People who mix drinks at home want one piece of furniture that stores their bottles, glasses and tools and gives them a place to work standing up. The product is a free-standing bar cabinet with doors. Shut, it should look like calm living-room furniture. Open, the spirits should face the user, with none hidden behind another.

It stands against a timber-stud wall with a skirting board up to 15 mm thick, in heated homes at 30 to 65% humidity. Drinks will be spilled on the work surface, which must wipe clean. There may be children in the house. Two people carry it in. We expect to sell 600 a year.

| Need | Target or limit |
|---|---|
| Size shut, from the wall, over all fittings | at most 1,050 mm wide, 600 mm deep |
| Height of work surface | 900 to 1,150 mm |
| Open for use | at most 2.1 m wide; no door ahead of the work surface |
| Empty mass | at most 95 kg |
| Wine, lying | at least 10 bottles, to 80 mm across and 320 mm long |
| Spirits, upright | at least 8 bottles, to 80 mm across and 340 mm tall; 16 kg with mixers |
| Stemmed glasses | at least 8, feet 65 to 80 mm, bowls to 100 mm |
| Bar tools, out of sight | to 300 mm long, 6 kg in all |
| Shelves | 8 kg each; one movable over at least 150 mm |
| Load on work surface | 30 kg |
| Force to open a door | at most 40 N |
| Drop of a door's free edge in use | at most 2 mm |
| Uneven floor | 10 mm taken up |
| Tipping, not fixed to the wall, everything that opens at its worst position and loaded | holding moment at least 1.5 times the tipping moment |
| Tipping, installed | withstands 500 N down on whatever reaches furthest out |

## Design

**Where the spirits go**

Eight 80 mm bottles in a single row need 640 mm of width. With flat doors and a divided body, that is one and a half bays. Standing them two deep fits one bay, but hides half of them and takes the space for general shelves.

So I put the bottles in the doors. Each door becomes a box 118 mm deep that takes the front of the cabinet's side wall with it. Behind 16 mm slats and an 8 mm guard rail, 90 mm is left for a bottle. The bins are 415 mm long, so each tall bin holds five 80 mm bottles, ten in all. Two shorter bins above take small bottles and mixers.

The body behind is 348 mm deep: an 18 mm back, a 320 mm wine bottle and 10 mm to spare.

**Doors that fold right back**

At 90 degrees the doors would reach 337 mm ahead of the work surface. They must fold through 180 degrees and lie beside the cabinet, with the bins facing forward. The hinge pins therefore stand 3.3 mm outside the side wall, which leaves 6.6 mm between door and side when folded. The open width is 1,830 mm. The price is that the knuckles widen the shut cabinet from 910 to 923 mm.

A door holds about 8.4 litres of oak, or 6 kg; with the 9 kg of bottles that I allow, it weighs 15 kg. That uses up the 15 kg rating of a pair of butt hinges, so I fit three. Over the 778 mm between the outer hinges, the top one pulls 151 N × 228 / 778 = 44 N.

Magnets hold the doors shut, two 10 N pots to a door. The levers are 449 and 443 mm, and the pull's worst end is 311 mm from the pin, so opening takes 10 × (449 + 443) / 311 = 29 N. The steel strikes lap the magnets by at least 2 mm, the drop that the brief allows.

**A louvred door that can be glued up**

Each door has 38 flat oak slats, 10 × 16 mm, at a pitch of 23.8 mm. With mortised ends, all 38 would have to be steered home while the frame closes. Instead, their notches are open to the front. Hinge wall, guards, bin floors and free edge are glued and clamped square first, then the slats are laid in. The door's width runs along the slats' grain, so humidity hardly changes it.

**Dividing the body**

A divider makes two bays 421 mm wide. The left one has twelve wine cells below, a drawer above them and an open bay on top. The right one has a glass rack under the top, a fixed shelf, and a shelf with four levels 63.5 mm apart.

The wine cells are 92 mm wide, in four columns of three. Their two intermediate levels are 1.5 mm steel trays; 18 mm boards would add 33 mm to the stack. The trays' flanges and pins hang in the corners, where a round bottle leaves room.

Oak rails form three stem slots 24 mm wide at a 120 mm pitch. Their sloping ledges centre each foot, and each slot takes three 100 mm bowls.

The drawer needs no handle. Its front hangs 21 mm ahead of the edged board that caps the wine cells, so fingers reach behind it from below.

**Panels, top and base**

A solid oak top 470 mm deep would move 5 mm or more across the grain with the seasons (6 points of moisture at about 0.2% each), and its front edge wouldn't stay flush with the doors. The panels are therefore oak-veneered plywood, 25 mm for top and sides and mostly 18 mm elsewhere, with solid oak on the edges seen in use. The back is 18 mm MDF, painted dark.

Spirits attack lacquer, so the work surface is 8 mm tempered glass on eight soft pads. With all of the 345 N that I allow spread along the middle of the 390 mm between the pad rows, it sees about 3.5 MPa, where some 50 MPa is commonly allowed for tempered glass.

The base is welded steel tube, 712 × 376 mm, with four levelling feet and a fifth 60 mm behind the middle. The fifth can be run up 6 mm while the corners are set, and is then let down until it touches.

**Staying upright**

With both full doors at 90 degrees and the loaded drawer out, the doors and drawer tip with about 60 N m about the front feet. The rest, about 62 kg with its centre 0.24 m behind those feet, holds with 146 N m.

A 500 N load on a door's free edge acts 396 mm ahead of the feet and adds 198 N m. The free cabinet would go over, so a webbing strap ties the top to a wall stud. Its lever is 0.52 m, and it carries (198 − 86) / 0.52 = 215 N of its 1 kN.

**Making 600 a year**

This volume pays for jigs and programs, but hardly for press tools.

- Panels are cut and bored on a CNC router, so they use stock thicknesses and drills, and blind holes leave wood behind them.
- Slats, guards and bin floors are moulded oak strip, cut to a stop. Their 2 mm edge radius matches the cutter that makes their housings.
- Trays, strikes and pulls are laser-cut sheet, bent where needed. A hem gives each tray a safe front edge.
- Base tubes are sawn and MIG-welded in a jig, then powder-coated. The rivet nuts go in afterwards.

Glass, hinges, soft-close slides, cams, dowels, magnets, feet and strap are bought.

**Order of assembly**

The wine uprights go on the bottom. The divider follows with cap and fixed shelves already dowelled to it, then back, sides and top. With the carcass on its back, all 14 cams are locked and the base is screwed on. Glass rack, drawer, trays and loose shelf follow, then the doors. On site, the cabinet is levelled and strapped, and the glass is laid last.

**Check against the brief**

- **Size shut:** met, 923 mm wide and 518 mm deep, including pulls and a 20 mm wall gap that clears the skirting.
- **Work height:** met, 1,040 mm, or 1,052 with the feet fully out.
- **Open:** met, 1,830 mm wide, with the doors behind the work surface's front edge.
- **Mass:** met on an estimate of 78 kg; to be weighed.
- **Wine:** met, 12 bottles, with 84 mm of height at the tightest corner.
- **Spirits:** met for space, ten bottles; the 9 kg allowed in each door is to be tested.
- **Glasses:** met, nine.
- **Tools:** met, in a drawer 359 mm wide inside and designed for 6.8 kg, on slides rated at 35 kg a pair.
- **Shelves:** met, 10 kg on the loose one, whose four pins are rated at 15 kg each, and 18 kg on each fixed one, which bends it to only 0.6 MPa; 190 mm of movement.
- **Work surface:** met, 35 kg, and glass wipes clean.
- **Opening force:** met, 29 N at the pull's worst end, before hinge friction.
- **Door drop:** to be tested. It depends on glued joints and on small screws in plywood edges.
- **Floor:** met, 12 mm. The feet are rated at 100 kg each, so the cabinet must be levelled before it is filled.
- **Tipping, free:** met by calculation, 2.4 times; to be tested.
- **Tipping, installed:** the strap carries at most about 690 N of its 1 kN, but its 5 mm screws have yet to be worked out for that. The top hinge then pulls about 340 N on three 3 mm screws, and the three hinges bear about 66 kg, where a pair is rated for 15 kg. Stronger hinges and corner feet must be fitted before release; then to be tested.
- **Humidity:** to be worked out and tested. At 0.2% a point, the 118 mm of solid oak in a door's depth can move 1.4 mm, which may part one of its magnets from the strike.

With a single strap hole in the middle, the cabinet would be left free to go over wherever no stud stands behind that hole. The top's rear edge therefore has a row of 17 holes, 50 mm apart and up to 400 mm from the middle, and the strap hangs from the one nearest to a stud.

Away from the middle, the strap has little leverage against a load on the folded door beside it. There, 500 N acts 572 mm outside the side feet, and with the full door's own weight it tips with 336 N m. The rest of the empty cabinet, 72 kg with its centre about 0.335 m inside those feet when the other door is shut, holds with 237 N m. A strap 200 mm from the middle has a lever of 0.143 m and carries (336 − 237) / 0.143 = 692 N. Further out it would soon be overloaded, so a second strap, with its washer and screw, comes in the box. Where no stud stands within 200 mm of the middle, one strap goes to the nearest stud on each side; with studs up to 600 mm apart, the row reaches both. The 500 N must be tested on the folded door too, with one strap 200 mm from the middle on that side. The rear foot there then bears about 1.7 kN, well over its 100 kg rating, so the corner feet must first be changed for ones rated above that load.

I accept two smaller weaknesses. The lower strikes show at the foot of the open doors, so they are brass-plated to blend with the oak. The rear edges, which face the wall, are only lacquered.

design.py (build123d, millimetres) builds the pieces and their assembly, and ends with product, the parts list, where each made piece names the folder of its shop programs. Its other words: bodies: what moves as one, the first standing still; joins: how the copies of a body hold; joints: a tree, each at 0 in the pose drawn; stops: copies that meet at the end of a range; order: each copy with the way it comes from, and how far; show: about six seconds of the product at work; carries: the load of its use; yearly: how many are made in a year; spec: the ratings, loads, sizes and flows of such a product. Part 1 of 2:

FILE: design.py
"""x runs from the centre line, y from the back face (the front is at -DEPTH).
Heights of body and doors count from the underside of the body."""
import itertools
import math

from build123d import *

WIDTH, DEPTH, HEIGHT = 910, 470, 1040
X, Y, Z = Vector(1, 0, 0), Vector(0, 1, 0), Vector(0, 0, 1)
HANDS = LEFT, RIGHT = -1, 1
PLAY, EASE = 0.2, 0.8  # in glued housings, and at each end of what slides into place

# Base: welded steel tube
BASE_W, BASE_D, BASE_H = 712, 376, 112
TUBE, RAIL_H = 25, 50
TUBE_WALL, TUBE_R = 2, 3
FOOT_D, FOOT_H, STUD_D = 25, 7.5, 8
FOOT_AF, FOOT_HEX_H = 13, 3  # hexagon for a flat spanner
STUD_L, STUD_PITCH = 30, 1.25  # keeps the nut's whole thread over 12 of adjustment
NUT_HOLE, NUT_FLANGE = 11, 1.5  # M8 rivet nut
POST_D, POST_Y, POST_TAP = 16, -175, 34  # post of the fifth foot
POST_LIFT = 6  # that foot is set last, and can be run up so far on a crowned floor
BASE_SCREW_X, BASE_SCREW_HOLE, KEY_HOLE, VENT = (-280, 280), 8, 15, 4  # each M6 screw floats 1 every way
BASE_WASHER_T = 1.6  # ISO 7089 M6
INSERT_D, INSERT_L, INSERT_HOLE = 12, 12, 9  # M6 screw-in insert
LEG_Z = FOOT_H + NUT_FLANGE
LEG_H, LEG_X = BASE_H - LEG_Z, (BASE_W - TUBE) / 2
POST_L = BASE_H - RAIL_H - FOOT_H - POST_LIFT
RAIL_L, CROSS_L = BASE_W - 2 * TUBE, BASE_D - 2 * TUBE
RAIL_Y = [-DEPTH / 2 + s * (BASE_D - TUBE) / 2 for s in HANDS]

# Body: oak-veneered board, with solid oak on the edges that are seen in use
T, THICK = 18, 25
BAND, LIPPING_D = 2, 25  # edging, and the lipping along the top's front
GLASS_T, PAD_T = 8, 2
PAD_D, PAD_X, PAD_Y = 20, (-420, -140, 140, 420), (-430, -40)
REVEAL_D, REVEAL_H = 20, 9  # rebate under the top's front edge
SIDE_D, INNER_D = 348, 324  # fronts of the edged sides, and of the bare shelves and wine uprights
IN_X = WIDTH / 2 - THICK
IN_H = HEIGHT - GLASS_T - PAD_T - THICK - BASE_H
BAY_W = IN_X - T / 2
BAY_X = (IN_X + T / 2) / 2
SHELF_Z, LOOSE_Z = 495, 322  # undersides of the fixed and the adjustable shelves
NOSING_H, NOSING_D, NOSING_LAP = 30, 28, 8
PIN_D, PIN_HOLE, PIN_SET, LOOSE_GAP = 5, 9.5, 37, 2  # 5 mm shelf pins
SEAT_W, SEAT_L, SEAT_DEEP, SEAT_R = 6, 10, 4, 2  # shelf and trays drop over their pins, and can't slide off
PIN_Y, PIN_Z = (PIN_SET - SIDE_D, -T - PIN_SET), LOOSE_Z + SEAT_DEEP - PIN_D / 2
PIN_LEVELS = [PIN_Z + k * 63.5 for k in (-2, -1, 0, 1)]

# Dowels and cams
DOWEL_D, DOWEL_L, FACE_HOLE, EDGE_HOLE = 8, 30, 12, 20
MAIN_Y = (-320, -192, -64)
ROW_Y = {LEFT: (-256, -64), RIGHT: (-288, -96)}  # staggered, to pass each other in the divider
CAM_D, CAM_DEEP, CAM_SET, BOLT_HOLE, BOLT_PILOT = 15, 13.5, 24, 8, 5  # 15 mm cam, 24 mm bolt
CAM_TURN = 84  # from open until it is tight on the bolt's head
BACK_CAM_X, BACK_CAM_Z = (-385, 64, 385), (T + 53, IN_H - 53)

# Anti-tip strap, from the top's rear edge down to the wall; its lower eye takes a 5 mm wood screw, long enough to hold in the stud behind the wall board
STRAP_W, STRAP_T, STRAP_END, STRAP_WASHER_T = 25, 1.5, 12, 1
STRAP_DROP, WALL_GAP, BUCKLE = 160, 20, (31, 8, 40)  # the gap clears a skirting board
STRAP_X = range(-400, 401, 50)  # holes to suit the wall's studs, clear of the back's cam bolts; one strap is drawn, at the middle hole, and the second one in the box, with its washer and screw, is not

# Wine rack
COLUMNS, LEVELS, LEVEL_H = 4, 3, 98
CAP_Z = T + LEVELS * LEVEL_H
CAP_D = 305  # leaves room for fingers behind the drawer front
CELL_W = (BAY_W - (COLUMNS - 1) * T) / COLUMNS
CELL_X = [-IN_X + CELL_W / 2 + k * (CELL_W + T) for k in range(COLUMNS)]
UPRIGHT_X = [x + (CELL_W + T) / 2 for x in CELL_X[:-1]]
TRAY_Z = [T + k * LEVEL_H for k in range(1, LEVELS)]
TRAY_D = 315
TRAY_T, HEM_R, HEM_L = 1.5, 0.75, 12  # the thin front edge is a hem
FLANGE_H, FLANGE_R, FLANGE_D, TRAY_PIN_Y = 12, 1.5, 298, (-288, -64)
TRAY_PIN_Z = [z + TRAY_T - FLANGE_H + SEAT_DEEP - PIN_D / 2 for z in TRAY_Z]
TRAY_W = CELL_W - 2 * LOOSE_GAP
HEM_W = TRAY_W - 2 * (FLANGE_R + TRAY_T)

# Stemware rack
STEM_PITCH, STEM_SLOT, STEM_H, STEM_LIP = 120, 24, 22, 7
STEM_SLOPE_W, STEM_SLOPE_H = 36, 8  # the slopes end at a square neck
STEM_L, STEM_Y, STEM_SCREW_Y = 320, -180, (-110, 110)
STEM_W = STEM_PITCH - STEM_SLOT
STEM_END_W = BAY_W / 2 - EASE - STEM_PITCH - STEM_SLOT / 2
STEM_X = [BAY_X + s * STEM_PITCH / 2 for s in HANDS]
STEM_END_NECK = STEM_END_W - STEM_SLOPE_W
STEM_END_X = [BAY_X + s * ((BAY_W - STEM_END_NECK) / 2 - EASE) for s in HANDS]

# Drawer, on a pair of 45 x 300 side-mounted ball slides
FRONT_Z, FRONT_H, FRONT_GAP, FRONT_BACK = 309, 203, 2, -328
SLIDE_L, SLIDE_T, SLIDE_BALL = 300, 1.2, 3.5
SLIDE_DEEP = 13  # room beside the box; a 12.7 slide spreads to 13.2
SLIDE_H, MIDDLE_H, RUNNER_H = 45, 37.4, 29.8  # cabinet, middle and drawer rail
SLIDE_FIXED, SLIDE_MOVING = (37, 165, 261), (35, 150, 265)  # holes from the front end
SLIDE_Z, BOX_H, BOX_SIDE_T, BOX_T, BOX_LAP = 412, 144, 18, 15, 7
BOX_FLOOR_T, BOX_FLOOR_UP, BOX_GROOVE, BOX_GROOVE_W = 6, 10, 6, 6.5  # the groove takes the thickest 6 mm sheet
FRONT_SCREW_X, FRONT_SCREW_Z = (-130, 130), (-32, 32)
FRONT_W = BAY_W - 2 * FRONT_GAP
BOX_IN = BAY_W - 2 * SLIDE_DEEP - 2 * BOX_SIDE_T
BOX_FLOOR_Z = BOX_FLOOR_UP - BOX_H / 2
SLIDE_STOP, STOP_Y, CATCH_L = -145, (6, 11), 40  # end stops inside the slide
CATCH_X = -1 - SLIDE_T - SLIDE_L / 2
SLIDE_FIXED_Y = [FRONT_BACK + y for y in SLIDE_FIXED]

# Hinges: swaged butt hinges on the edges of side and door, of heavy gauge to bear a lean on a full door
HINGE_L, HINGE_W, LEAF_T, KNUCKLE_D, HINGE_PIN = 50, 40, 1.8, 6.6, 3
HINGE_Z, HINGE_HOLE_X, HINGE_HOLE_Z = (74, 488, 852), 13, (-17, 0, 17)
HINGE_OUT = LEAF_T + 0.1  # pin ahead of the edges
HINGE_X, HINGE_Y = WIDTH / 2 + KNUCKLE_D / 2, -SIDE_D - HINGE_OUT
HINGE_SCREW_Z = [z + dz for z in HINGE_Z for dz in HINGE_HOLE_Z]

# Doors: y counts from the face of the slats, with the door shut
SLATS, SLAT_PITCH, STRIP_T = 38, 23.8, 10
SLAT_D, STILE_D, GUARD_T = 16, 20, 8  # slats and guards leave 90 for a spirit bottle
STRIP_R, HOUSING = 2, 7  # rounded edges and housed ends of all strips
DOOR_GAP, WALL_T, STILE_W, BIN_SIDE_T = 1.5, 23, 20, 15
BIN_Z, GUARD_H, GUARD_SET = (32, 494, 749), 75, 4
NARROW_Z, NARROW_H = 143, 48
BIN_FLOOR_W, BIN_FLOOR_UP = 82, 10
STILE_DOWEL_D, STILE_DOWEL_Z = 6, (112, 400, 688)
SLAT_Z = [k * SLAT_PITCH for k in range(SLATS)]
DOOR_H, DOOR_D = SLAT_Z[-1] + STRIP_T, DEPTH - SIDE_D - 2 * HINGE_OUT
WALL_X = WIDTH / 2 - WALL_T
SLAT_L = WALL_X - DOOR_GAP - STILE_W + 2 * (HOUSING - PLAY)
GUARD_L = WALL_X - DOOR_GAP - BIN_SIDE_T + 2 * HOUSING
GUARD_Y = DOOR_D - GUARD_SET - GUARD_T
OVERSWING = math.degrees(2 * math.atan(KNUCKLE_D / 2 / (DOOR_D + HINGE_OUT)))

# Pulls (96 mm screw centres) and catches
PULL_L, PULL_CENTRES = 146, 96
PULL_T, PULL_R = 4, 3  # a full diameter of M4 thread, and round corners
PULL_OUT, PULL_UP, PULL_DOWN, PULL_LIP = 28, 15, 12, 18
BLOCK_L, BLOCK_H = PULL_L - STILE_W + HOUSING, SLAT_PITCH - STRIP_T - PLAY
PULL_Z = SLAT_Z[-1] - (BLOCK_H + PLAY) / 2
PULL_HOLES = (-PULL_CENTRES / 2, PULL_CENTRES / 2)
MAGNET_D, MAGNET_T, PLATE_T = 10, 4.5, 2.5
LOW_MAGNET_X, TOP_MAGNET_Z = (-15, 15), 883
TOP_STRIKE_W, TOP_STRIKE_H, STRIKE_R = 34, 17, 3
DOOR_STRIKE_W, DOOR_STRIKE_H, DOOR_STRIKE_X = 20, 30, 13  # each strike laps its magnet by 2 or more all round
DOOR_STRIKE_Z = BIN_Z[0] - DOOR_STRIKE_H / 2  # against the bin side's end, so that it can't swivel
TOP_STRIKE_Z = IN_H - TOP_STRIKE_H / 2
BOTTOM_D = DEPTH - STILE_D - PLATE_T - MAGNET_T
DIVIDER_D = DEPTH - DOOR_D - MAGNET_T - PLATE_T

# Screws: diameter and length; a pilot hole is 0.7 of the diameter
HINGE_SCREW, MAGNET_SCREW, STRIKE_SCREW = (3, 25), (3, 25), (3, 16)
RAIL_SCREW, FRONT_SCREW, SLIDE_SCREW, STRAP_SCREW = (4, 40), (4, 30), (4, 16), (5, 40)
CLEARANCE = {3: 3.4, 4: 4.5, 5: 5.5}


def spots(axis, xs, ys, zs, toward=None):
    """A place at every combination of the coordinates, with its z along the axis."""
    return [Plane(p, x_dir=toward, z_dir=axis).location for p in itertools.product(xs, ys, zs)]


def block(xs, ys, zs, mode=Mode.ADD):
    with Locations(tuple(min(v) for v in (xs, ys, zs))):
        Box(*(max(v) - min(v) for v in (xs, ys, zs)), align=Align.MIN, mode=mode)


def bore(d, depth, *where):
    with Locations(*spots(*where)):
        Hole(d / 2, depth)


def pilot(screw, grip, *where):
    """Pilot holes for a screw that first passes through a piece of thickness grip."""
    bore(0.7 * screw[0], math.ceil(screw[1] - grip) + 0.5, *where)


def countersink(screw, *where):
    with Locations(*spots(*where)):
        CounterSinkHole(CLEARANCE[screw[0]] / 2, screw[0], counter_sink_angle=90)


def housings(x, strips):
    """Housings in the face at x for strips (y, z, depth, height), given by their lower front corners."""
    with BuildSketch(Plane.YZ.offset(x)) as outlines:
        for y, z, depth, height in strips:
            with Locations((y + depth / 2, z + height / 2)):
                RectangleRounded(depth + PLAY, height + PLAY, STRIP_R)
    extrude(outlines.sketch, HOUSING, both=True, mode=Mode.SUBTRACT)


# Body panels: origin on the back face of the body


def make_top():
    with BuildPart() as top:
        block((BAND - WIDTH / 2, WIDTH / 2 - BAND), (LIPPING_D - DEPTH, 0), (0, THICK))
        bore(DOWEL_D, FACE_HOLE, Z, (-IN_X - THICK / 2, 0, IN_X + THICK / 2), MAIN_Y, [0])
        bore(BOLT_PILOT, FACE_HOLE, Z, BACK_CAM_X, [-T / 2], [0])
        pilot(RAIL_SCREW, STEM_H, Z, STEM_X + STEM_END_X, [STEM_Y + y for y in STEM_SCREW_Y], [0])
        pilot(STRAP_SCREW, STRAP_T + STRAP_WASHER_T, Y, STRAP_X, [0], [THICK / 2])
    return top.part


def make_bottom():
    with BuildPart() as bottom:
        block((BAND - IN_X, IN_X - BAND), (BAND - BOTTOM_D, 0), (0, T))
        bore(DOWEL_D, FACE_HOLE, Z, [0], MAIN_Y, [T])
        bore(DOWEL_D, FACE_HOLE, Z, UPRIGHT_X, ROW_Y[RIGHT], [T])
        bore(BOLT_PILOT, FACE_HOLE, Z, BACK_CAM_X, [-T / 2], [T])
        bore(INSERT_HOLE, INSERT_L + 2, Z, BASE_SCREW_X, RAIL_Y, [0])
        bore(CAM_D, CAM_DEEP, Z, (CAM_SET - IN_X, IN_X - CAM_SET), ROW_Y[RIGHT], [0])
        bore(BOLT_HOLE, CAM_SET, X, (-IN_X, IN_X), ROW_Y[RIGHT], [T / 2])
        bore(DOWEL_D, EDGE_HOLE, X, (-IN_X, IN_X), MAIN_Y, [T / 2])
        pilot(MAGNET_SCREW, MAGNET_T, Y, LOW_MAGNET_X, [-BOTTOM_D], [T / 2])
    return bottom.part


def make_side(hand):
    with BuildPart() as side:
        block((0, hand * THICK), (BAND - SIDE_D, 0), (0, IN_H))
        bore(DOWEL_D, FACE_HOLE, X, [0], MAIN_Y, [T / 2])
        bore(DOWEL_D, FACE_HOLE, X, [0], ROW_Y[hand], [SHELF_Z + T / 2])
        bore(DOWEL_D, EDGE_HOLE, Z, [hand * THICK / 2], MAIN_Y, [IN_H])
        bore(BOLT_PILOT, FACE_HOLE, X, [0], ROW_Y[RIGHT], [T / 2])
        bore(BOLT_PILOT, FACE_HOLE, X, [0], [-T / 2], BACK_CAM_Z)
        pilot(HINGE_SCREW, LEAF_T, Y, [hand * (HINGE_X - HINGE_HOLE_X - IN_X)], [-SIDE_D], HINGE_SCREW_Z)
        if hand == LEFT:
            bore(DOWEL_D, FACE_HOLE, X, [0], ROW_Y[LEFT], [CAP_Z + T / 2])
            pilot(SLIDE_SCREW, SLIDE_T, X, [0], SLIDE_FIXED_Y, [SLIDE_Z])
            bore(PIN_D, PIN_HOLE, X, [0], TRAY_PIN_Y, TRAY_PIN_Z)
        else:
            bore(PIN_D, PIN_HOLE, X, [0], PIN_Y, PIN_LEVELS)
    return side.part


def make_divider():
    with BuildPart() as divider:
        block((-T / 2, T / 2), (BAND - DIVIDER_D, -T), (T, IN_H))
        bore(DOWEL_D, EDGE_HOLE, Z, [0], MAIN_Y, (T, IN_H))
        bore(DOWEL_D, FACE_HOLE, X, [-T / 2], ROW_Y[RIGHT], (CAP_Z + T / 2, SHELF_Z + T / 2))
        bore(DOWEL_D, FACE_HOLE, X, [T / 2], ROW_Y[LEFT], [SHELF_Z + T / 2])
        bore(PIN_D, PIN_HOLE, X, [T / 2], PIN_Y, PIN_LEVELS)
        pilot(SLIDE_SCREW, SLIDE_T, X, [-T / 2], SLIDE_FIXED_Y, [SLIDE_Z])
        pilot(STRIKE_SCREW, PLATE_T, Y, [0], [-DIVIDER_D], [TOP_STRIKE_Z])
        bore(PIN_D, PIN_HOLE, X, [-T / 2], TRAY_PIN_Y, TRAY_PIN_Z)
    return divider.part


def make_back():
    with BuildPart() as back:
        block((-IN_X, IN_X), (-T, 0), (T, IN_H))
        bore(CAM_D, CAM_DEEP, Y, BACK_CAM_X, [-T], (T + CAM_SET, IN_H - CAM_SET))
        bore(CAM_D, CAM_DEEP, Y, (CAM_SET - IN_X, IN_X - CAM_SET), [-T], BACK_CAM_Z)
        bore(BOLT_HOLE, CAM_SET, Z, BACK_CAM_X, [-T / 2], (T, IN_H))
        bore(BOLT_HOLE, CAM_SET, X, (-IN_X, IN_X), [-T / 2], BACK_CAM_Z)
    return back.part


def make_fixed_shelf(depth=INNER_D):
    with BuildPart() as shelf:
        block((-BAY_W / 2, BAY_W / 2), (-depth, -T), (0, T))
        for hand in HANDS:
            bore(DOWEL_D, EDGE_HOLE, X, [hand * BAY_W / 2], ROW_Y[hand], [T / 2])
    return shelf.part


def make_adjustable_shelf():
    half = BAY_W / 2 - LOOSE_GAP
    with BuildPart() as shelf:
        block((-half, half), (-INNER_D, -T - LOOSE_GAP), (0, T))
        with BuildSketch():
            with Locations(*itertools.product((-half, half), PIN_Y)):
                RectangleRounded(2 * SEAT_L, SEAT_W, SEAT_R)
        extrude(amount=SEAT_DEEP, mode=Mode.SUBTRACT)
    return shelf.part


def make_wine_cap():
    with BuildPart() as cap:
        add(make_fixed_shelf(CAP_D))
        bore(DOWEL_D, FACE_HOLE, Z, [x + BAY_X for x in UPRIGHT_X], ROW_Y[RIGHT], [0])
    return cap.part


def make_wine_upright():
    with BuildPart() as upright:
        block((-T / 2, T / 2), (-INNER_D, -T), (T, CAP_Z))
        bore(DOWEL_D, EDGE_HOLE, Z, [0], ROW_Y[RIGHT], (T, CAP_Z))
        bore(PIN_D, T, X, [0], TRAY_PIN_Y, TRAY_PIN_Z)
    return upright.part


def make_bottle_tray():
    """A steel channel, hemmed under at the front; notches in its flanges sit on four shelf pins."""
    fold, edge = HEM_R + TRAY_T - TRAY_D, TRAY_T - FLANGE_H
    with BuildPart() as tray:
        with BuildSketch(Plane.YZ):
            with Locations((fold, -HEM_R)):
                Circle(HEM_R + TRAY_T)
                Circle(HEM_R, mode=Mode.SUBTRACT)
                Rectangle(HEM_L, HEM_L, align=(Align.MIN, Align.CENTER), mode=Mode.SUBTRACT)
            with Locations((fold, 0), (fold, -2 * HEM_R - TRAY_T)):
                Rectangle(HEM_L, TRAY_T, align=Align.MIN)
        extrude(amount=HEM_W / 2, both=True)
        block((-HEM_W / 2, HEM_W / 2), (fold, -FLANGE_D), (0, TRAY_T))
        with BuildSketch(Plane.XZ.offset(FLANGE_D)):
            with Locations((0, edge)):
                RectangleRounded(TRAY_W, 2 * FLANGE_H, FLANGE_R + TRAY_T)
                RectangleRounded(TRAY_W - 2 * TRAY_T, 2 * (FLANGE_H - TRAY_T), FLANGE_R, mode=Mode.SUBTRACT)
                Rectangle(TRAY_W, FLANGE_H, align=(Align.CENTER, Align.MAX), mode=Mode.SUBTRACT)
        extrude(amount=FLANGE_D - T - LOOSE_GAP, dir=Y)
        with Locations(*[(0, y, edge) for y in TRAY_PIN_Y]):
            Box(TRAY_W, SEAT_W, 2 * SEAT_DEEP, mode=Mode.SUBTRACT)
    return tray.part


# Oak edging: each strip lies where it does on its panel, and one for two ends lies about its own middle plane


def edging(xs, ys, zs, *holes):
    with BuildPart() as band:
        block(xs, ys, zs)
        for d, *where in holes:
            bore(d, BAND, *where)
    return band.part


def make_top_end_edging():
    return edging((-BAND / 2, BAND / 2), (LIPPING_D - DEPTH, 0), (0, THICK))


def make_bottom_edging():
    return edging((-IN_X, IN_X), (-BOTTOM_D, BAND - BOTTOM_D), (0, T), (CLEARANCE[3], Y, LOW_MAGNET_X, [-BOTTOM_D], [T / 2]))


def make_bottom_end_edging():
    return edging((-BAND / 2, BAND / 2), (BAND - BOTTOM_D, 0), (0, T), (DOWEL_D, X, [0], MAIN_Y, [T / 2]), (BOLT_HOLE, X, [0], ROW_Y[RIGHT], [T / 2]))


def make_side_edging():
    return edging((0, THICK), (-BAND / 2, BAND / 2), (0, IN_H), (CLEARANCE[3], Y, [HINGE_X - HINGE_HOLE_X - IN_X], [0], HINGE_SCREW_Z))


def make_divider_edging():
    return edging((-T / 2, T / 2), (-DIVIDER_D, BAND - DIVIDER_D), (T, IN_H), (CLEARANCE[3], Y, [0], [-DIVIDER_D], [TOP_STRIKE_Z]))


def make_upright_edging():
    return edging((-T / 2, T / 2), (-INNER_D - BAND, -INNER_D), (T, CAP_Z))


def make_shelf_edging():
    return edging((-BAY_W / 2, BAY_W / 2), (-BAND, 0), (0, T))


def make_drawer_edging():
    return edging((-FRONT_W / 2, FRONT_W / 2), (-T, 0), (-BAND / 2, BAND / 2))


def make_drawer_end_edging():
    return edging((-BAND / 2, BAND / 2), (-T, 0), (BAND - FRONT_H / 2, FRONT_H / 2 - BAND))


# Oak mouldings


def make_top_lipping():
    """Origin: the lower front edge of the top, which its rebate takes away."""
    with BuildPart() as lipping:
        with BuildSketch(Plane.YZ):
            Rectangle(LIPPING_D, THICK, align=Align.MIN)
            Rectangle(REVEAL_D, REVEAL_H, align=Align.MIN, mode=Mode.SUBTRACT)
        extrude(amount=WIDTH / 2, both=True)
    return lipping.part


def make_shelf_nosing():
    """Origin: the lower front edge of the shelf that lies in its rebate."""
    with BuildPart() as nosing:
        with BuildSketch(Plane.YZ):
            with Locations((NOSING_LAP, T)):
                Rectangle(NOSING_D, NOSING_H, align=Align.MAX)
            Rectangle(NOSING_LAP, T, align=Align.MIN, mode=Mode.SUBTRACT)
        extrude(amount=BAY_W / 2 - EASE, both=True)
    return nosing.part


def stem_ledge(neck):
    """One flank of a stemware rail, from the top of its neck to the underside."""
    tip = neck + STEM_SLOPE_W
    return [(neck, 0), (neck, STEM_LIP + STEM_SLOPE_H - STEM_H), (tip, STEM_LIP - STEM_H), (tip, -STEM_H)]


LEDGE, END_LEDGE = stem_ledge(STEM_W / 2 - STEM_SLOPE_W), stem_ledge(STEM_END_NECK / 2)
STEM_PROFILE = [(-x, z) for x, z in LEDGE] + LEDGE[::-1]

STEM_END_PROFILE = [(-STEM_END_NECK / 2, 0), (-STEM_END_NECK / 2, -STEM_H)] + END_LEDGE[::-1]


def make_stem_rail(profile=STEM_PROFILE):
    with BuildPart() as rail:
        with BuildSketch(Plane.XZ):
            Polygon(*profile, align=None)
        extrude(amount=STEM_L / 2, both=True)
        countersink(RAIL_SCREW, -Z, [0], STEM_SCREW_Y, [-STEM_H])
    return rail.part


def make_stem_end_rail():
    return make_stem_rail(STEM_END_PROFILE)


def strip(length, depth, height):
    """Along x, from its lower front edge, with the long edges rounded."""
    with BuildPart() as piece:
        with BuildSketch(Plane.YZ):
            RectangleRounded(depth, height, STRIP_R, align=Align.MIN)
        extrude(amount=length / 2, both=True)
    return piece.part


def make_slat():
    return strip(SLAT_L, SLAT_D, STRIP_T)


def make_guard():
    return strip(GUARD_L, GUARD_T, GUARD_H)


def make_narrow_guard():
    return strip(GUARD_L, GUARD_T, NARROW_H)

def make_bin_floor():
    return strip(GUARD_L, BIN_FLOOR_W, STRIP_T)


# Door uprights: origin at the level of the door's lower edge, in the face of the slats

BIN_STRIPS = [(GUARD_Y, NARROW_Z, GUARD_T, NARROW_H)]
BIN_STRIPS += [(GUARD_Y, z, GUARD_T, GUARD_H) for z in BIN_Z]
BIN_STRIPS += [(GUARD_Y - BIN_FLOOR_W - EASE, z + BIN_FLOOR_UP, BIN_FLOOR_W + EASE + GUARD_T, STRIP_T) for z in BIN_Z]
RUN_OUT = 2 * STRIP_R  # the slats' notches are open to the front, and the outer two to the ends
NOTCHES = [(-RUN_OUT, z, SLAT_D + RUN_OUT, STRIP_T) for z in (-RUN_OUT, *SLAT_Z, SLAT_Z[-1] + RUN_OUT)]


def make_hinge_wall(hand):
    with BuildPart() as wall:
        block((0, hand * WALL_T), (0, DOOR_D), (0, DOOR_H))
        housings(0, BIN_STRIPS + NOTCHES)
        pilot(HINGE_SCREW, LEAF_T, Y, [hand * (HINGE_X - HINGE_HOLE_X - WALL_X)], [DOOR_D], HINGE_SCREW_Z)
    return wall.part


def make_stile(hand):
    with BuildPart() as stile:
        block((0, hand * STILE_W), (0, STILE_D), (0, DOOR_H))
        housings(hand * STILE_W, NOTCHES + [(-RUN_OUT, SLAT_Z[-2], SLAT_D + RUN_OUT, SLAT_PITCH + STRIP_T)])  # the last takes the pull block
        bore(STILE_DOWEL_D, FACE_HOLE, Y, [hand * BIN_SIDE_T / 2], [STILE_D], STILE_DOWEL_Z)
        pilot(STRIKE_SCREW, PLATE_T, Y, [hand * (DOOR_STRIKE_X - DOOR_GAP)], [STILE_D], [DOOR_STRIKE_Z])
    return stile.part


def make_bin_side(hand):
    with BuildPart() as side:
        block((0, hand * BIN_SIDE_T), (STILE_D, DOOR_D), (BIN_Z[0], DOOR_H))
        housings(hand * BIN_SIDE_T, BIN_STRIPS + [(GUARD_Y, BIN_Z[0] - RUN_OUT, GUARD_T, GUARD_H)])  # the lowest runs out
        bore(STILE_DOWEL_D, EDGE_HOLE, Y, [hand * BIN_SIDE_T / 2], [STILE_D], STILE_DOWEL_Z)
        pilot(MAGNET_SCREW, MAGNET_T, Y, [hand * BIN_SIDE_T / 2], [DOOR_D], [TOP_MAGNET_Z])
    return side.part


def make_pull_block():
    """Fills the gap between the top slats; origin midway between the screws."""
    with BuildPart() as filler:
        block((PULL_L / 2 - BLOCK_L, PULL_L / 2), (-SLAT_D / 2, SLAT_D / 2), (-BLOCK_H / 2, BLOCK_H / 2))
        bore(CLEARANCE[4], SLAT_D, Y, PULL_HOLES, [0], [0])
    return filler.part


def make_pull():
    """A channel, open downward for the fingers; its back lies on y = 0."""
    with BuildPart() as pull:
        with BuildSketch(Plane.YZ):
            with Locations((-PULL_OUT / 2, PULL_UP - PULL_OUT)):
                RectangleRounded(PULL_OUT, 2 * PULL_OUT, 2 * PULL_T)
                RectangleRounded(PULL_OUT - 2 * PULL_T, 2 * (PULL_OUT - PULL_T), PULL_T, mode=Mode.SUBTRACT)
            with Locations((0, -PULL_DOWN), (-PULL_OUT / 2, PULL_UP - PULL_LIP)):  # the ends of back and lip
                Rectangle(PULL_OUT, 2 * PULL_OUT, align=Align.MAX, mode=Mode.SUBTRACT)
        extrude(amount=PULL_L / 2, both=True)
        fillet(pull.edges().filter_by(Axis.Y).filter_by_position(Axis.Z, -PULL_DOWN, 0), PULL_R)
        bore(4, PULL_T, Y, PULL_HOLES, [0], [0])  # M4
    return pull.part


def strike(width, height):
    with BuildPart() as plate:
        with BuildSketch():
            RectangleRounded(width, height, STRIKE_R)
        extrude(amount=PLATE_T)
        countersink(STRIKE_SCREW, Z, [0], [0], [PLATE_T])
    return plate.part


def make_top_strike():
    return strike(TOP_STRIKE_W, TOP_STRIKE_H)


def make_door_strike():
    return strike(DOOR_STRIKE_W, DOOR_STRIKE_H)


# Drawer


def make_drawer_front():
    """Origin: the middle of its back face."""
    with BuildPart() as front:
        block((BAND - FRONT_W / 2, FRONT_W / 2 - BAND), (-T, 0), (BAND - FRONT_H / 2, FRONT_H / 2 - BAND))
        pilot(FRONT_SCREW, BOX_T, Y, FRONT_SCREW_X, [0], [z + SLIDE_Z - FRONT_Z - FRONT_H / 2 for z in FRONT_SCREW_Z])
    return front.part


def make_drawer_side():
    """Origin: the middle of its inner face; the outside is toward +x."""
    with BuildPart() as side:
        block((0, BOX_SIDE_T), (-SLIDE_L / 2, SLIDE_L / 2), (-BOX_H / 2, BOX_H / 2))
        for end in HANDS:
            block((0, BOX_LAP), (end * SLIDE_L / 2, end * (SLIDE_L / 2 - BOX_T)), (-BOX_H / 2, BOX_H / 2), Mode.SUBTRACT)
        block((0, BOX_GROOVE), (-SLIDE_L / 2, SLIDE_L / 2), (BOX_FLOOR_Z, BOX_FLOOR_Z + BOX_GROOVE_W), Mode.SUBTRACT)
        pilot(SLIDE_SCREW, SLIDE_T, X, [BOX_SIDE_T], [y - SLIDE_L / 2 for y in SLIDE_MOVING], [0])
    return side.part


def make_drawer_back():
    """Origin: the middle of its inner face; the outside is toward +y."""
    half = BOX_IN / 2 + BOX_LAP
    with BuildPart() as back:
        block((-half, half), (0, BOX_T), (-BOX_H / 2, BOX_H / 2))
        block((-half, half), (0, BOX_GROOVE), (BOX_FLOOR_Z, BOX_FLOOR_Z + BOX_GROOVE_W), Mode.SUBTRACT)
    return back.part


def make_drawer_inner_front():
    with BuildPart() as front:
        add(make_drawer_back())
        countersink(FRONT_SCREW, -Y, FRONT_SCREW_X, [0], FRONT_SCREW_Z)
    return front.part


def make_drawer_floor():
    lap = BOX_GROOVE - EASE
    with BuildPart() as floor:
        with BuildSketch():
            Rectangle(BOX_IN + 2 * lap, SLIDE_L - 2 * BOX_T + 2 * lap)
        extrude(amount=BOX_FLOOR_T)
    return floor.part


# Base: each tube lies along x, about its own axis


def tube(length, height=TUBE, mitred=False):
    """Mitres leave the underside the long side."""
    with BuildPart() as piece:
        with BuildSketch(Plane.YZ):
            RectangleRounded(TUBE, height, TUBE_R)
            RectangleRounded(TUBE - 2 * TUBE_WALL, height - 2 * TUBE_WALL, TUBE_R - TUBE_WALL, mode=Mode.SUBTRACT)
        extrude(amount=length / 2, both=True)
        for end in HANDS if mitred else ():
            split(bisect_by=Plane((end * (length - height) / 2, 0, 0), z_dir=(-end, 0, -1)))
    return piece.part


def make_leg_top():
    return tube(BASE_D, mitred=True)


def make_leg_post():
    return tube(LEG_H, mitred=True)


def make_leg_runner():
    with BuildPart() as runner:
        add(make_leg_top())
        bore(NUT_HOLE, TUBE_WALL, Z, [y + DEPTH / 2 for y in RAIL_Y], [0], [-TUBE / 2])
    return runner.part


def make_base_rail():
    with BuildPart() as rail:
        add(tube(RAIL_L, RAIL_H))
        bore(BASE_SCREW_HOLE, TUBE_WALL, Z, BASE_SCREW_X, [0], [RAIL_H / 2])
        bore(KEY_HOLE, TUBE_WALL, Z, BASE_SCREW_X, [0], [-RAIL_H / 2])
    return rail.part


def make_cross_tube():
    with BuildPart() as cross:
        add(tube(CROSS_L, RAIL_H))
        bore(VENT, TUBE_WALL, Z, [0], [0], [RAIL_H / 2])
    return cross.part


def make_centre_post():
    with BuildPart() as post:
        Cylinder(POST_D / 2, POST_L, align=(Align.CENTER, Align.CENTER, Align.MIN))
        Hole(STUD_D / 2, POST_TAP)  # M8
    return post.part


# Bought parts, modelled simply


def turned(*outline):
    """A part revolved from (radius, z) points."""
    with BuildPart() as part:
        with BuildSketch(Plane.XZ):
            with BuildLine():
                Polyline(*outline, close=True)
            make_face()
        revolve(axis=Axis.Z)
    return part.part


def cross_recess(z, span, depth):
    with Locations((0, 0, z)):
        Box(span, span / 5, 2 * depth, mode=Mode.SUBTRACT)
        Box(span / 5, span, 2 * depth, mode=Mode.SUBTRACT)


def make_wood_screw(d, length):
    with BuildPart() as screw:
        add(turned((0, 0), (0, -length), (d / 2, 1.2 * d - length), (d / 2, -d / 2), (d, 0)))
        cross_recess(0, d, d / 3)
    return screw.part


def make_slide_screw(d, length):
    with BuildPart() as screw:
        add(turned((0, 1.8), (0, -length), (d / 2, d - length), (d / 2, 0), (d, 0), (d, 1), (0.7 * d, 1.8)))
        cross_recess(1.8, d, 1.5)
    return screw.part


def make_pan_screw(d, length):
    with BuildPart() as screw:
        add(turned((0, 0.7 * d), (0, -length), (d / 2, 1.2 * d - length), (d / 2, 0), (d, 0), (d, 0.4 * d), (0.6 * d, 0.7 * d)))
        cross_recess(0.7 * d, d, d / 2)
    return screw.part


def make_washer(hole, d, t):
    return turned((hole / 2, 0), (d / 2, 0), (d / 2, t), (hole / 2, t))


def make_button_screw(d, length, head_d, head_h, key):
    with BuildPart() as screw:
        add(turned((0, head_h), (0, -length), (d / 2, -length), (d / 2, 0), (head_d / 2, 0), (head_d / 2, head_h / 6),
                   (0.4 * head_d, 0.65 * head_h), (0.65 * key, head_h)))
        with BuildSketch(Plane.XY.offset(head_h)):
            RegularPolygon(key / 2, 6, major_radius=False)
        extrude(amount=-0.6 * head_h, mode=Mode.SUBTRACT)
    return screw.part


def make_dowel(d):
    """Origin in the joint; the short end is in the face, at -z."""
    # it is drawn plain, inside its glue line
    r, low = d / 2 - 0.025, 1 - FACE_HOLE
    high = low + DOWEL_L
    return turned((0, low), (r - 1, low), (r, low + 1), (r, high - 1), (r - 1, high), (0, high))


def make_cam():
    """Its face lies on z = 0, and its mouth looks along +x."""
    with BuildPart() as cam:  # drawn a little under 15, so that it turns in its bore
        Cylinder(CAM_D / 2 - 0.15, 13, align=(Align.CENTER, Align.CENTER, Align.MAX))
        with Locations((1.1, 0, -13)):  # the off-centre track that draws the bolt in
            Hole(5, 10)
        block((0, CAM_D), (-3.7, 3.7), (-13, 3.7 - T / 2), Mode.SUBTRACT)  # mouth for the bolt's head
        with BuildSketch(Plane.XZ):
            with Locations((CAM_D / 2, -T / 2)):
                Rectangle(CAM_D * 0.6, 4.6)
        revolve(axis=Axis.Z, revolution_arc=200, mode=Mode.SUBTRACT)  # slot for its neck
        cross_recess(0, 7.5, 2.2)
    return cam.part


def make_cam_bolt():
    return turned((0, -11), (3.1, -11), (3.1, 0), (3.75, 0), (3.75, 1.5), (3, 1.5), (3, 15), (2, 16), (2, 19.9), (3.4, 20.4), (3.4, 22.4), (0, 22.4))


def make_insert():
    """Holds about 1 kN in plywood; the cabinet stands on the base, which hangs from it only when lifted."""
    with BuildPart() as insert:
        add(turned((3, -INSERT_L), (4, -INSERT_L), (INSERT_D / 2, 1.5 - INSERT_L), (INSERT_D / 2, 0), (3, 0)))
        with BuildSketch():
            RegularPolygon(3.1, 6, major_radius=False)  # for the key that screws it in
        extrude(amount=-4, mode=Mode.SUBTRACT)
    return insert.part


def make_shelf_pin():
    r = PIN_D / 2
    return turned((0, -7.5), (r, -7.5), (r, 0), (3.5, 0), (3.5, 1.5), (r, 1.5), (r, 8.5), (0, 8.5))


def make_magnet():
    return turned((1.7, 0), (MAGNET_D / 2, 0), (MAGNET_D / 2, MAGNET_T), (3, MAGNET_T), (1.7, MAGNET_T - 1.3))


def make_rivet_nut():
    # Drawn as sold; once it is set, its neck is folded to a collar inside the tube
    return turned((4, -16.5), (5.45, -16.5), (5.45, 0), (8, 0), (8, NUT_FLANGE), (4.5, NUT_FLANGE), (4.5, -8.5), (4, -8.5))


def make_foot():
    # A steel stud in a plastic pad, drawn as one piece
    r, rim, stud, top = FOOT_D / 2, FOOT_H - FOOT_HEX_H, STUD_D / 2, FOOT_H + STUD_L
    with BuildPart() as foot:
        add(turned((0, 0), (r - 1, 0), (r, 1), (r, rim - 1), (r - 1, rim), (stud, rim), (stud, top), (0, top)))
        with BuildSketch(Plane.XY.offset(rim)):
            RegularPolygon(FOOT_AF / 2, 6, major_radius=False)
        extrude(amount=FOOT_HEX_H)
    return foot.part


def make_wall_strap():
    """Origin: its upper eye. It is let out for screwing on, and drawn taut by its buckle."""
    run = [(0, STRAP_END), (0, -STRAP_END), (WALL_GAP - STRAP_T, STRAP_END - STRAP_DROP), (WALL_GAP - STRAP_T, -STRAP_END - STRAP_DROP)]
    with BuildPart() as strap:  # webbing, eyes and buckle are drawn as one piece
        with BuildSketch(Plane.YZ):
            Polygon(*run, *[(y + STRAP_T, z) for y, z in run[::-1]], align=None)
        extrude(amount=STRAP_W / 2, both=True)
        with Locations((0, WALL_GAP / 2, -STRAP_DROP / 2)):
            Box(*BUCKLE)
        bore(CLEARANCE[5], WALL_GAP, Y, [0], [WALL_GAP / 2], (0, -STRAP_DROP))
    return strap.part


def make_pad():
    return turned((0, 0), (PAD_D / 2, 0), (PAD_D / 2, PAD_T), (0, PAD_T))


def make_glass():
    with BuildPart() as glass:
        with BuildSketch():
            RectangleRounded(WIDTH, DEPTH, 3)
        extrude(amount=GLASS_T)
        chamfer(glass.edges().filter_by(Plane.XY), 1)
    return glass.part


def make_hinge_leaf(hand):
    """Open flat, with the pin along z. The leaf at -x is the fixed one, and holds the pin."""
    pitch = HINGE_L / 5
    knuckles = (-2, 0, 2) if hand == LEFT else (-1, 1)
    with BuildPart() as leaf:
        block((hand * (KNUCKLE_D / 2 + 0.2), hand * HINGE_W / 2), (HINGE_OUT - LEAF_T, HINGE_OUT), (-HINGE_L / 2, HINGE_L / 2))
        for k in knuckles:
            half = pitch / 2 - 0.05 * (hand == RIGHT)
            block((0, hand * KNUCKLE_D), (HINGE_OUT - LEAF_T, HINGE_OUT), (k * pitch - half, k * pitch + half))
            with Locations((0, 0, k * pitch)):
                Cylinder(KNUCKLE_D / 2, 2 * half)
        countersink(HINGE_SCREW, -Y, [hand * HINGE_HOLE_X], [HINGE_OUT - LEAF_T], HINGE_HOLE_Z)
        if hand == LEFT:
            Cylinder(HINGE_PIN / 2, HINGE_L)
        else:
            Hole(HINGE_PIN / 2 + 0.03)
    return leaf.part


def slide_channel(height, web, lip, turned_in, back, front):
    """A rail of the slide: it opens toward +x, and z runs from the cabinet to the drawer."""
    inward = math.copysign(SLIDE_T, lip - web)
    with BuildPart() as rail:
        block((back, front), (-height / 2, height / 2), (web, lip))
        block((back, front), (SLIDE_T - height / 2, height / 2 - SLIDE_T), (web + inward, lip - inward), Mode.SUBTRACT)
        gap = height / 2 - SLIDE_T - turned_in
        block((back, front), (-gap, gap), (web + inward, lip), Mode.SUBTRACT)
    return rail.part


def ball_rows(outer, inner, middle, length, play=0, mode=Mode.ADD):
    with Locations(*spots(X, [middle], [s * (outer + inner - 2 * SLIDE_T) / 4 for s in HANDS], [7.6])):
        Cylinder(SLIDE_BALL / 2 + play, length, mode=mode)


def make_cabinet_rail():
    with BuildPart() as rail:
        add(slide_channel(SLIDE_H, 0, SLIDE_DEEP - 1.8, 1.5, -SLIDE_L, 0))
        ball_rows(SLIDE_H, MIDDLE_H, -SLIDE_L / 2, SLIDE_L, 0.05, Mode.SUBTRACT)
        block((-SLIDE_L, SLIDE_T - SLIDE_L), (-SLIDE_H / 6, SLIDE_H / 6), (0, SLIDE_DEEP - 3))  # the stop at the back
        block((SLIDE_STOP, SLIDE_STOP + SLIDE_T), STOP_Y, (0, 3.2))  # stops the middle rail
        bore(CLEARANCE[4], SLIDE_T, Z, [-x for x in SLIDE_FIXED], [0], [0])
    return rail.part


def make_middle_rail():
    with BuildPart() as rail:
        add(slide_channel(MIDDLE_H, 3.4, SLIDE_DEEP - 1.4, 1.5, 3 - SLIDE_L, -1))
        block((SLIDE_STOP - SLIDE_L / 2 - SLIDE_T, SLIDE_STOP - SLIDE_L / 2), STOP_Y, (1.6, 4))
        block((-1 - SLIDE_T, -1), STOP_Y, (4, 7.5))  # stops the drawer rail's catch
        bore(10, SLIDE_DEEP, Z, [-x for x in SLIDE_FIXED], [0], [0])
        ball_rows(SLIDE_H, MIDDLE_H, -0.74 * SLIDE_L, 0.44 * SLIDE_L)
        ball_rows(MIDDLE_H, RUNNER_H, -0.26 * SLIDE_L, 0.44 * SLIDE_L)
    return rail.part


def make_drawer_rail():
    with BuildPart() as rail:
        add(slide_channel(RUNNER_H, SLIDE_DEEP, 5.2, 0, 3 - SLIDE_L, 0))
        ball_rows(MIDDLE_H, RUNNER_H, -SLIDE_L / 2, SLIDE_L, 0.05, Mode.SUBTRACT)
        bore(CLEARANCE[4], SLIDE_T, Z, [-x for x in SLIDE_MOVING], [0], [SLIDE_DEEP])
    return rail.part


def make_slide_catch():
    """The sprung tongue in the drawer rail: it ends the travel, and is lifted to take the drawer out."""
    web = SLIDE_DEEP - SLIDE_T
    with BuildPart() as catch:
        with BuildSketch(Plane.XZ.offset(-STOP_Y[0])):
            with Locations((CATCH_X, 0)):
                Polygon((0, 6.7), (0, 8.2), (CATCH_L + 1, 8.2), (CATCH_L + 1, web - 1), (CATCH_L + 8, web - 1), (CATCH_L + 8, web),
                        (CATCH_L, web), (CATCH_L, 9.2), (-6, 9.2), (-6, 8.2), align=None)
        extrude(amount=STOP_Y[1] - STOP_Y[0], dir=Y)
    return catch.part


# Places. Door pieces are placed as if shut, and the door is then folded back about its pins.
BODY = Pos(0, 0, BASE_H)
DOOR = {s: BODY * Pos(s * HINGE_X, HINGE_Y) * Rot(Z=180) * Pos(-s * HINGE_X, -HINGE_Y - DEPTH) for s in HANDS}
PULL = {s: DOOR[s] * Pos(s * (DOOR_GAP + PULL_L / 2), 0, PULL_Z) for s in HANDS}
BOX = BODY * Pos(-BAY_X, FRONT_BACK + SLIDE_L / 2, SLIDE_Z)
TOP, FRONT = BODY * Pos(0, 0, IN_H), BODY * Pos(-BAY_X, FRONT_BACK, FRONT_Z + FRONT_H / 2)
STRAP = TOP * Pos(0, 0, THICK / 2)
STRAP_EYE = STRAP * Pos(0, STRAP_T, 0) * Rot(X=-90)
LEGS = [Pos(s * LEG_X, -DEPTH / 2, LEG_Z + LEG_H / 2) * Rot(Z=90) for s in HANDS]
FEET = [(s * LEG_X, y, 0) for s in HANDS for y in RAIL_Y] + [(0, POST_Y, 0)]
HINGES = [BODY * Pos(s * HINGE_X, HINGE_Y, z) * Rot(Y=90 - 90 * s) for s in HANDS for z in HINGE_Z]
SLIDES = [BODY * spots(-s * X, [s * BAY_W / 2 - BAY_X], [FRONT_BACK], [SLIDE_Z], -Y)[0] for s in HANDS]

STEM_RAILS = [BODY * Pos(x, STEM_Y, IN_H) for x in STEM_X]
STEM_END_RAILS = [BODY * Pos(x, STEM_Y, IN_H) * Rot(Z=a) for x, a in zip(STEM_END_X, (0, 180))]
MAGNETS = [BODY * p for p in spots(-Y, LOW_MAGNET_X, [-BOTTOM_D], [T / 2])]
MAGNETS += [DOOR[s] * Pos(s * (DOOR_GAP + BIN_SIDE_T / 2), DOOR_D, TOP_MAGNET_Z) * Rot(X=-90) for s in HANDS]
TOP_STRIKE = BODY * Pos(0, -DIVIDER_D, TOP_STRIKE_Z) * Rot(X=90)
DOOR_STRIKES = [DOOR[s] * Pos(s * DOOR_STRIKE_X, STILE_D, DOOR_STRIKE_Z) * Rot(X=-90) for s in HANDS]

# What lies on shelf pins: the copy, the middle and width of its bay, the places of its pins
PINNED = [("Adjustable shelf-1", BAY_X, BAY_W, PIN_Y, PIN_Z)]

PINNED += [(f"Bottle tray-{k}", x, CELL_W, TRAY_PIN_Y, z) for k, (x, z) in enumerate(itertools.product(CELL_X, TRAY_PIN_Z), 1)]
PINS = [(name, place) for s in HANDS for name, x, width, ys, z in PINNED for place in spots(-s * X, [x + s * width / 2], ys, [z])]

# Dowelled joints: the piece bored in its face, the piece bored in its edge, the dowels
DOWELLED = [("Bottom-1", "Divider-1", spots(Z, [0], MAIN_Y, [T])), ("Top-1", "Divider-1", spots(-Z, [0], MAIN_Y, [IN_H])),
            ("Left side-1", "Wine cap-1", spots(X, [-IN_X], ROW_Y[LEFT], [CAP_Z + T / 2])),
            ("Divider-1", "Wine cap-1", spots(-X, [-T / 2], ROW_Y[RIGHT], [CAP_Z + T / 2]))]
for s, side, shelf in (LEFT, "Left side-1", "Fixed shelf-1"), (RIGHT, "Right side-1", "Fixed shelf-2"):
    DOWELLED += [(side, "Bottom-1", spots(-s * X, [s * IN_X], MAIN_Y, [T / 2])),
                 ("Top-1", side, spots(-Z, [s * (IN_X + THICK / 2)], MAIN_Y, [IN_H])),
                 (side, shelf, spots(-s * X, [s * IN_X], ROW_Y[s], [SHELF_Z + T / 2])),
                 ("Divider-1", shelf, spots(s * X, [s * T / 2], ROW_Y[-s], [SHELF_Z + T / 2]))]
for k, x in enumerate(UPRIGHT_X, 1):
    DOWELLED += [("Bottom-1", f"Wine upright-{k}", spots(Z, [x], ROW_Y[RIGHT], [T])),
                 ("Wine cap-1", f"Wine upright-{k}", spots(-Z, [x], ROW_Y[RIGHT], [CAP_Z]))]
DOWELS = [(face, edge, place) for face, edge, places in DOWELLED for place in places]

# Cam joints: the piece with the bolt, the piece with the cam, the bolt with its x toward the cam's face
CAMMED = [("Bottom-1", "Back-1", spots(Z, BACK_CAM_X, [-T / 2], [T], -Y)), ("Top-1", "Back-1", spots(-Z, BACK_CAM_X, [-T / 2], [IN_H], -Y))]
for s, side in (LEFT, "Left side-1"), (RIGHT, "Right side-1"):
    CAMMED += [(side, "Back-1", spots(-s * X, [s * IN_X], [-T / 2], BACK_CAM_Z, -Y)),
               (side, "Bottom-1", spots(-s * X, [s * IN_X], ROW_Y[RIGHT], [T / 2], -Z))]
CAMS = [(face, edge, place) for face, edge, places in CAMMED for place in places]
CAM_PLACES = [BODY * p * Pos(T / 2, 0, CAM_SET) * Rot(Y=90) * Rot(Z=-CAM_TURN) for _, _, p in CAMS]

if __name__ == "__main__":
    fixed_shelf, nosing, upright, tray = make_fixed_shelf(), make_shelf_nosing(), make_wine_upright(), make_bottle_tray()
    stem_rail, stem_end_rail, drawer_side = make_stem_rail(), make_stem_end_rail(), make_drawer_side()
    slat, guard, narrow_guard, bin_floor = make_slat(), make_guard(), make_narrow_guard(), make_bin_floor()
    pull, pull_block, door_strike, magnet = make_pull(), make_pull_block(), make_door_strike(), make_magnet()
    leg_top, leg_post, leg_runner, base_rail = make_leg_top(), make_leg_post(), make_leg_runner(), make_base_rail()
    dowel, stile_dowel, cam, cam_bolt = make_dowel(DOWEL_D), make_dowel(STILE_DOWEL_D), make_cam(), make_cam_bolt()
    insert, shelf_pin, rivet_nut, foot, pad = make_insert(), make_shelf_pin(), make_rivet_nut(), make_foot(), make_pad()
    fixed_leaf, moving_leaf, base_washer = make_hinge_leaf(LEFT), make_hinge_leaf(RIGHT), make_washer(6.4, 12, BASE_WASHER_T)
    cabinet_rail, middle_rail, drawer_rail, slide_catch = make_cabinet_rail(), make_middle_rail(), make_drawer_rail(), make_slide_catch()
    hinge_screw, magnet_screw, strike_screw = (make_wood_screw(*s) for s in (HINGE_SCREW, MAGNET_SCREW, STRIKE_SCREW))
    rail_screw, front_screw = make_wood_screw(*RAIL_SCREW), make_wood_screw(*FRONT_SCREW)
    slide_screw, base_screw, pull_screw = make_slide_screw(*SLIDE_SCREW), make_button_screw(6, 16, 10.5, 3.3, 4), make_button_screw(4, 20, 7.6, 2.2, 2.5)
    top_end_edging, bottom_end_edging, side_edging, upright_edging = make_top_end_edging(), make_bottom_end_edging(), make_side_edging(), make_upright_edging()
    shelf_edging, drawer_edging, drawer_end_edging = make_shelf_edging(), make_drawer_edging(), make_drawer_end_edging()
    slat_x, guard_x, end_y = (WALL_X + DOOR_GAP + STILE_W) / 2, WALL_X + HOUSING - GUARD_L / 2, SLIDE_L / 2 - BOX_T

    assembly = Compound(children=[
        *[leg * Pos(0, 0, (TUBE - LEG_H) / 2) * leg_runner for leg in LEGS],  # Leg runner
        *[leg * Pos(s * (BASE_D - TUBE) / 2, 0, 0) * Rot(Y=-90 * s) * leg_post for leg in LEGS for s in HANDS],  # Leg post
        *[leg * Pos(0, 0, (LEG_H - TUBE) / 2) * Rot(X=180) * leg_top for leg in LEGS],  # Leg top
        *[BODY * Pos(0, y, -RAIL_H / 2) * base_rail for y in RAIL_Y],  # Base rail
        BODY * Pos(0, -DEPTH / 2, -RAIL_H / 2) * Rot(Z=90) * make_cross_tube(),  # Cross tube-1
        Pos(0, POST_Y, FOOT_H + POST_LIFT) * make_centre_post(),  # Centre post-1
        *[Pos(x, y, LEG_Z) * Rot(X=180) * rivet_nut for x, y, _ in FEET[:4]],  # Rivet nut
        *[Pos(at) * foot for at in FEET],  # Foot
        *[BODY * p * base_washer for p in spots(-Z, BASE_SCREW_X, RAIL_Y, [-TUBE_WALL])],  # Base washer
        *[BODY * p * base_screw for p in spots(-Z, BASE_SCREW_X, RAIL_Y, [-TUBE_WALL - BASE_WASHER_T])],  # Base screw
        *[BODY * p * insert for p in spots(-Z, BASE_SCREW_X, RAIL_Y, [0])],  # Insert
        BODY * make_bottom(),  # Bottom-1
        BODY * Pos(-IN_X, 0, 0) * make_side(LEFT),  # Left side-1
        BODY * Pos(IN_X, 0, 0) * make_side(RIGHT),  # Right side-1
        BODY * make_divider(),  # Divider-1
        BODY * make_back(),  # Back-1
        TOP * make_top(),  # Top-1
        TOP * Pos(0, -DEPTH, 0) * make_top_lipping(),  # Top lipping-1
        *[TOP * Pos(s * (WIDTH - BAND) / 2, 0, 0) * top_end_edging for s in HANDS],  # Top end edging
        BODY * make_bottom_edging(),  # Bottom edging-1
        *[BODY * Pos(s * (IN_X - BAND / 2), 0, 0) * bottom_end_edging for s in HANDS],  # Bottom end edging
        *[BODY * Pos(s * IN_X, BAND / 2 - SIDE_D, 0) * Rot(Z=90 - 90 * s) * side_edging for s in HANDS],  # Side edging
        BODY * make_divider_edging(),  # Divider edging-1
        *[BODY * Pos(x, 0, 0) * upright_edging for x in UPRIGHT_X],  # Upright edging
        *[BODY * Pos(-BAY_X, -depth, z) * shelf_edging for depth, z in ((INNER_D, SHELF_Z), (CAP_D, CAP_Z))],  # Shelf edging
        *[BODY * Pos(s * BAY_X, 0, SHELF_Z) * fixed_shelf for s in HANDS],  # Fixed shelf
        BODY * Pos(BAY_X, 0, LOOSE_Z) * make_adjustable_shelf(),  # Adjustable shelf-1
        *[BODY * Pos(BAY_X, -INNER_D, z) * nosing for z in (SHELF_Z, LOOSE_Z)],  # Shelf nosing
        *[BODY * p * shelf_pin for _, p in PINS],  # Shelf pin
        BODY * Pos(-BAY_X, 0, CAP_Z) * make_wine_cap(),  # Wine cap-1
        *[BODY * Pos(x, 0, 0) * upright for x in UPRIGHT_X],  # Wine upright
        *[BODY * Pos(x, 0, z) * tray for x in CELL_X for z in TRAY_Z],  # Bottle tray
        *[p * stem_rail for p in STEM_RAILS],  # Stem rail
        *[p * stem_end_rail for p in STEM_END_RAILS],  # Stem end rail
        *[r * p * rail_screw for r in STEM_RAILS + STEM_END_RAILS for p in spots(-Z, [0], STEM_SCREW_Y, [-STEM_H])],  # Rail screw
        *[BODY * p * dowel for _, _, p in DOWELS],  # Dowel
        *[BODY * p * cam_bolt for _, _, p in CAMS],  # Cam bolt
        *[p * cam for p in CAM_PLACES],  # Cam
        *[Pos(x, y, HEIGHT - GLASS_T - PAD_T) * pad for x in PAD_X for y in PAD_Y],  # Pad
        Pos(0, -DEPTH / 2, HEIGHT - GLASS_T) * make_glass(),  # Glass-1
        STRAP * make_wall_strap(),  # Wall strap-1
        STRAP_EYE * make_washer(5.3, 15, STRAP_WASHER_T),  # Strap washer-1
        STRAP_EYE * Pos(0, 0, STRAP_WASHER_T) * make_pan_screw(*STRAP_SCREW),  # Strap screw-1
        FRONT * make_drawer_front(),  # Drawer front-1
        *[FRONT * Pos(0, 0, s * (FRONT_H - BAND) / 2) * drawer_edging for s in HANDS],  # Drawer edging
        *[FRONT * Pos(s * (FRONT_W - BAND) / 2, 0, 0) * drawer_end_edging for s in HANDS],  # Drawer end edging
        *[BOX * Rot(Z=90 - 90 * s) * Pos(BOX_IN / 2, 0, 0) * drawer_side for s in HANDS],  # Drawer side
        BOX * Pos(0, end_y, 0) * make_drawer_back(),  # Drawer back-1
        BOX * Rot(Z=180) * Pos(0, end_y, 0) * make_drawer_inner_front(),  # Drawer inner front-1
        BOX * Pos(0, 0, BOX_FLOOR_Z) * make_drawer_floor(),  # Drawer floor-1
        *[BOX * p * front_screw for p in spots(Y, FRONT_SCREW_X, [-end_y], FRONT_SCREW_Z)],  # Front screw
        *[p * cabinet_rail for p in SLIDES],  # Cabinet rail
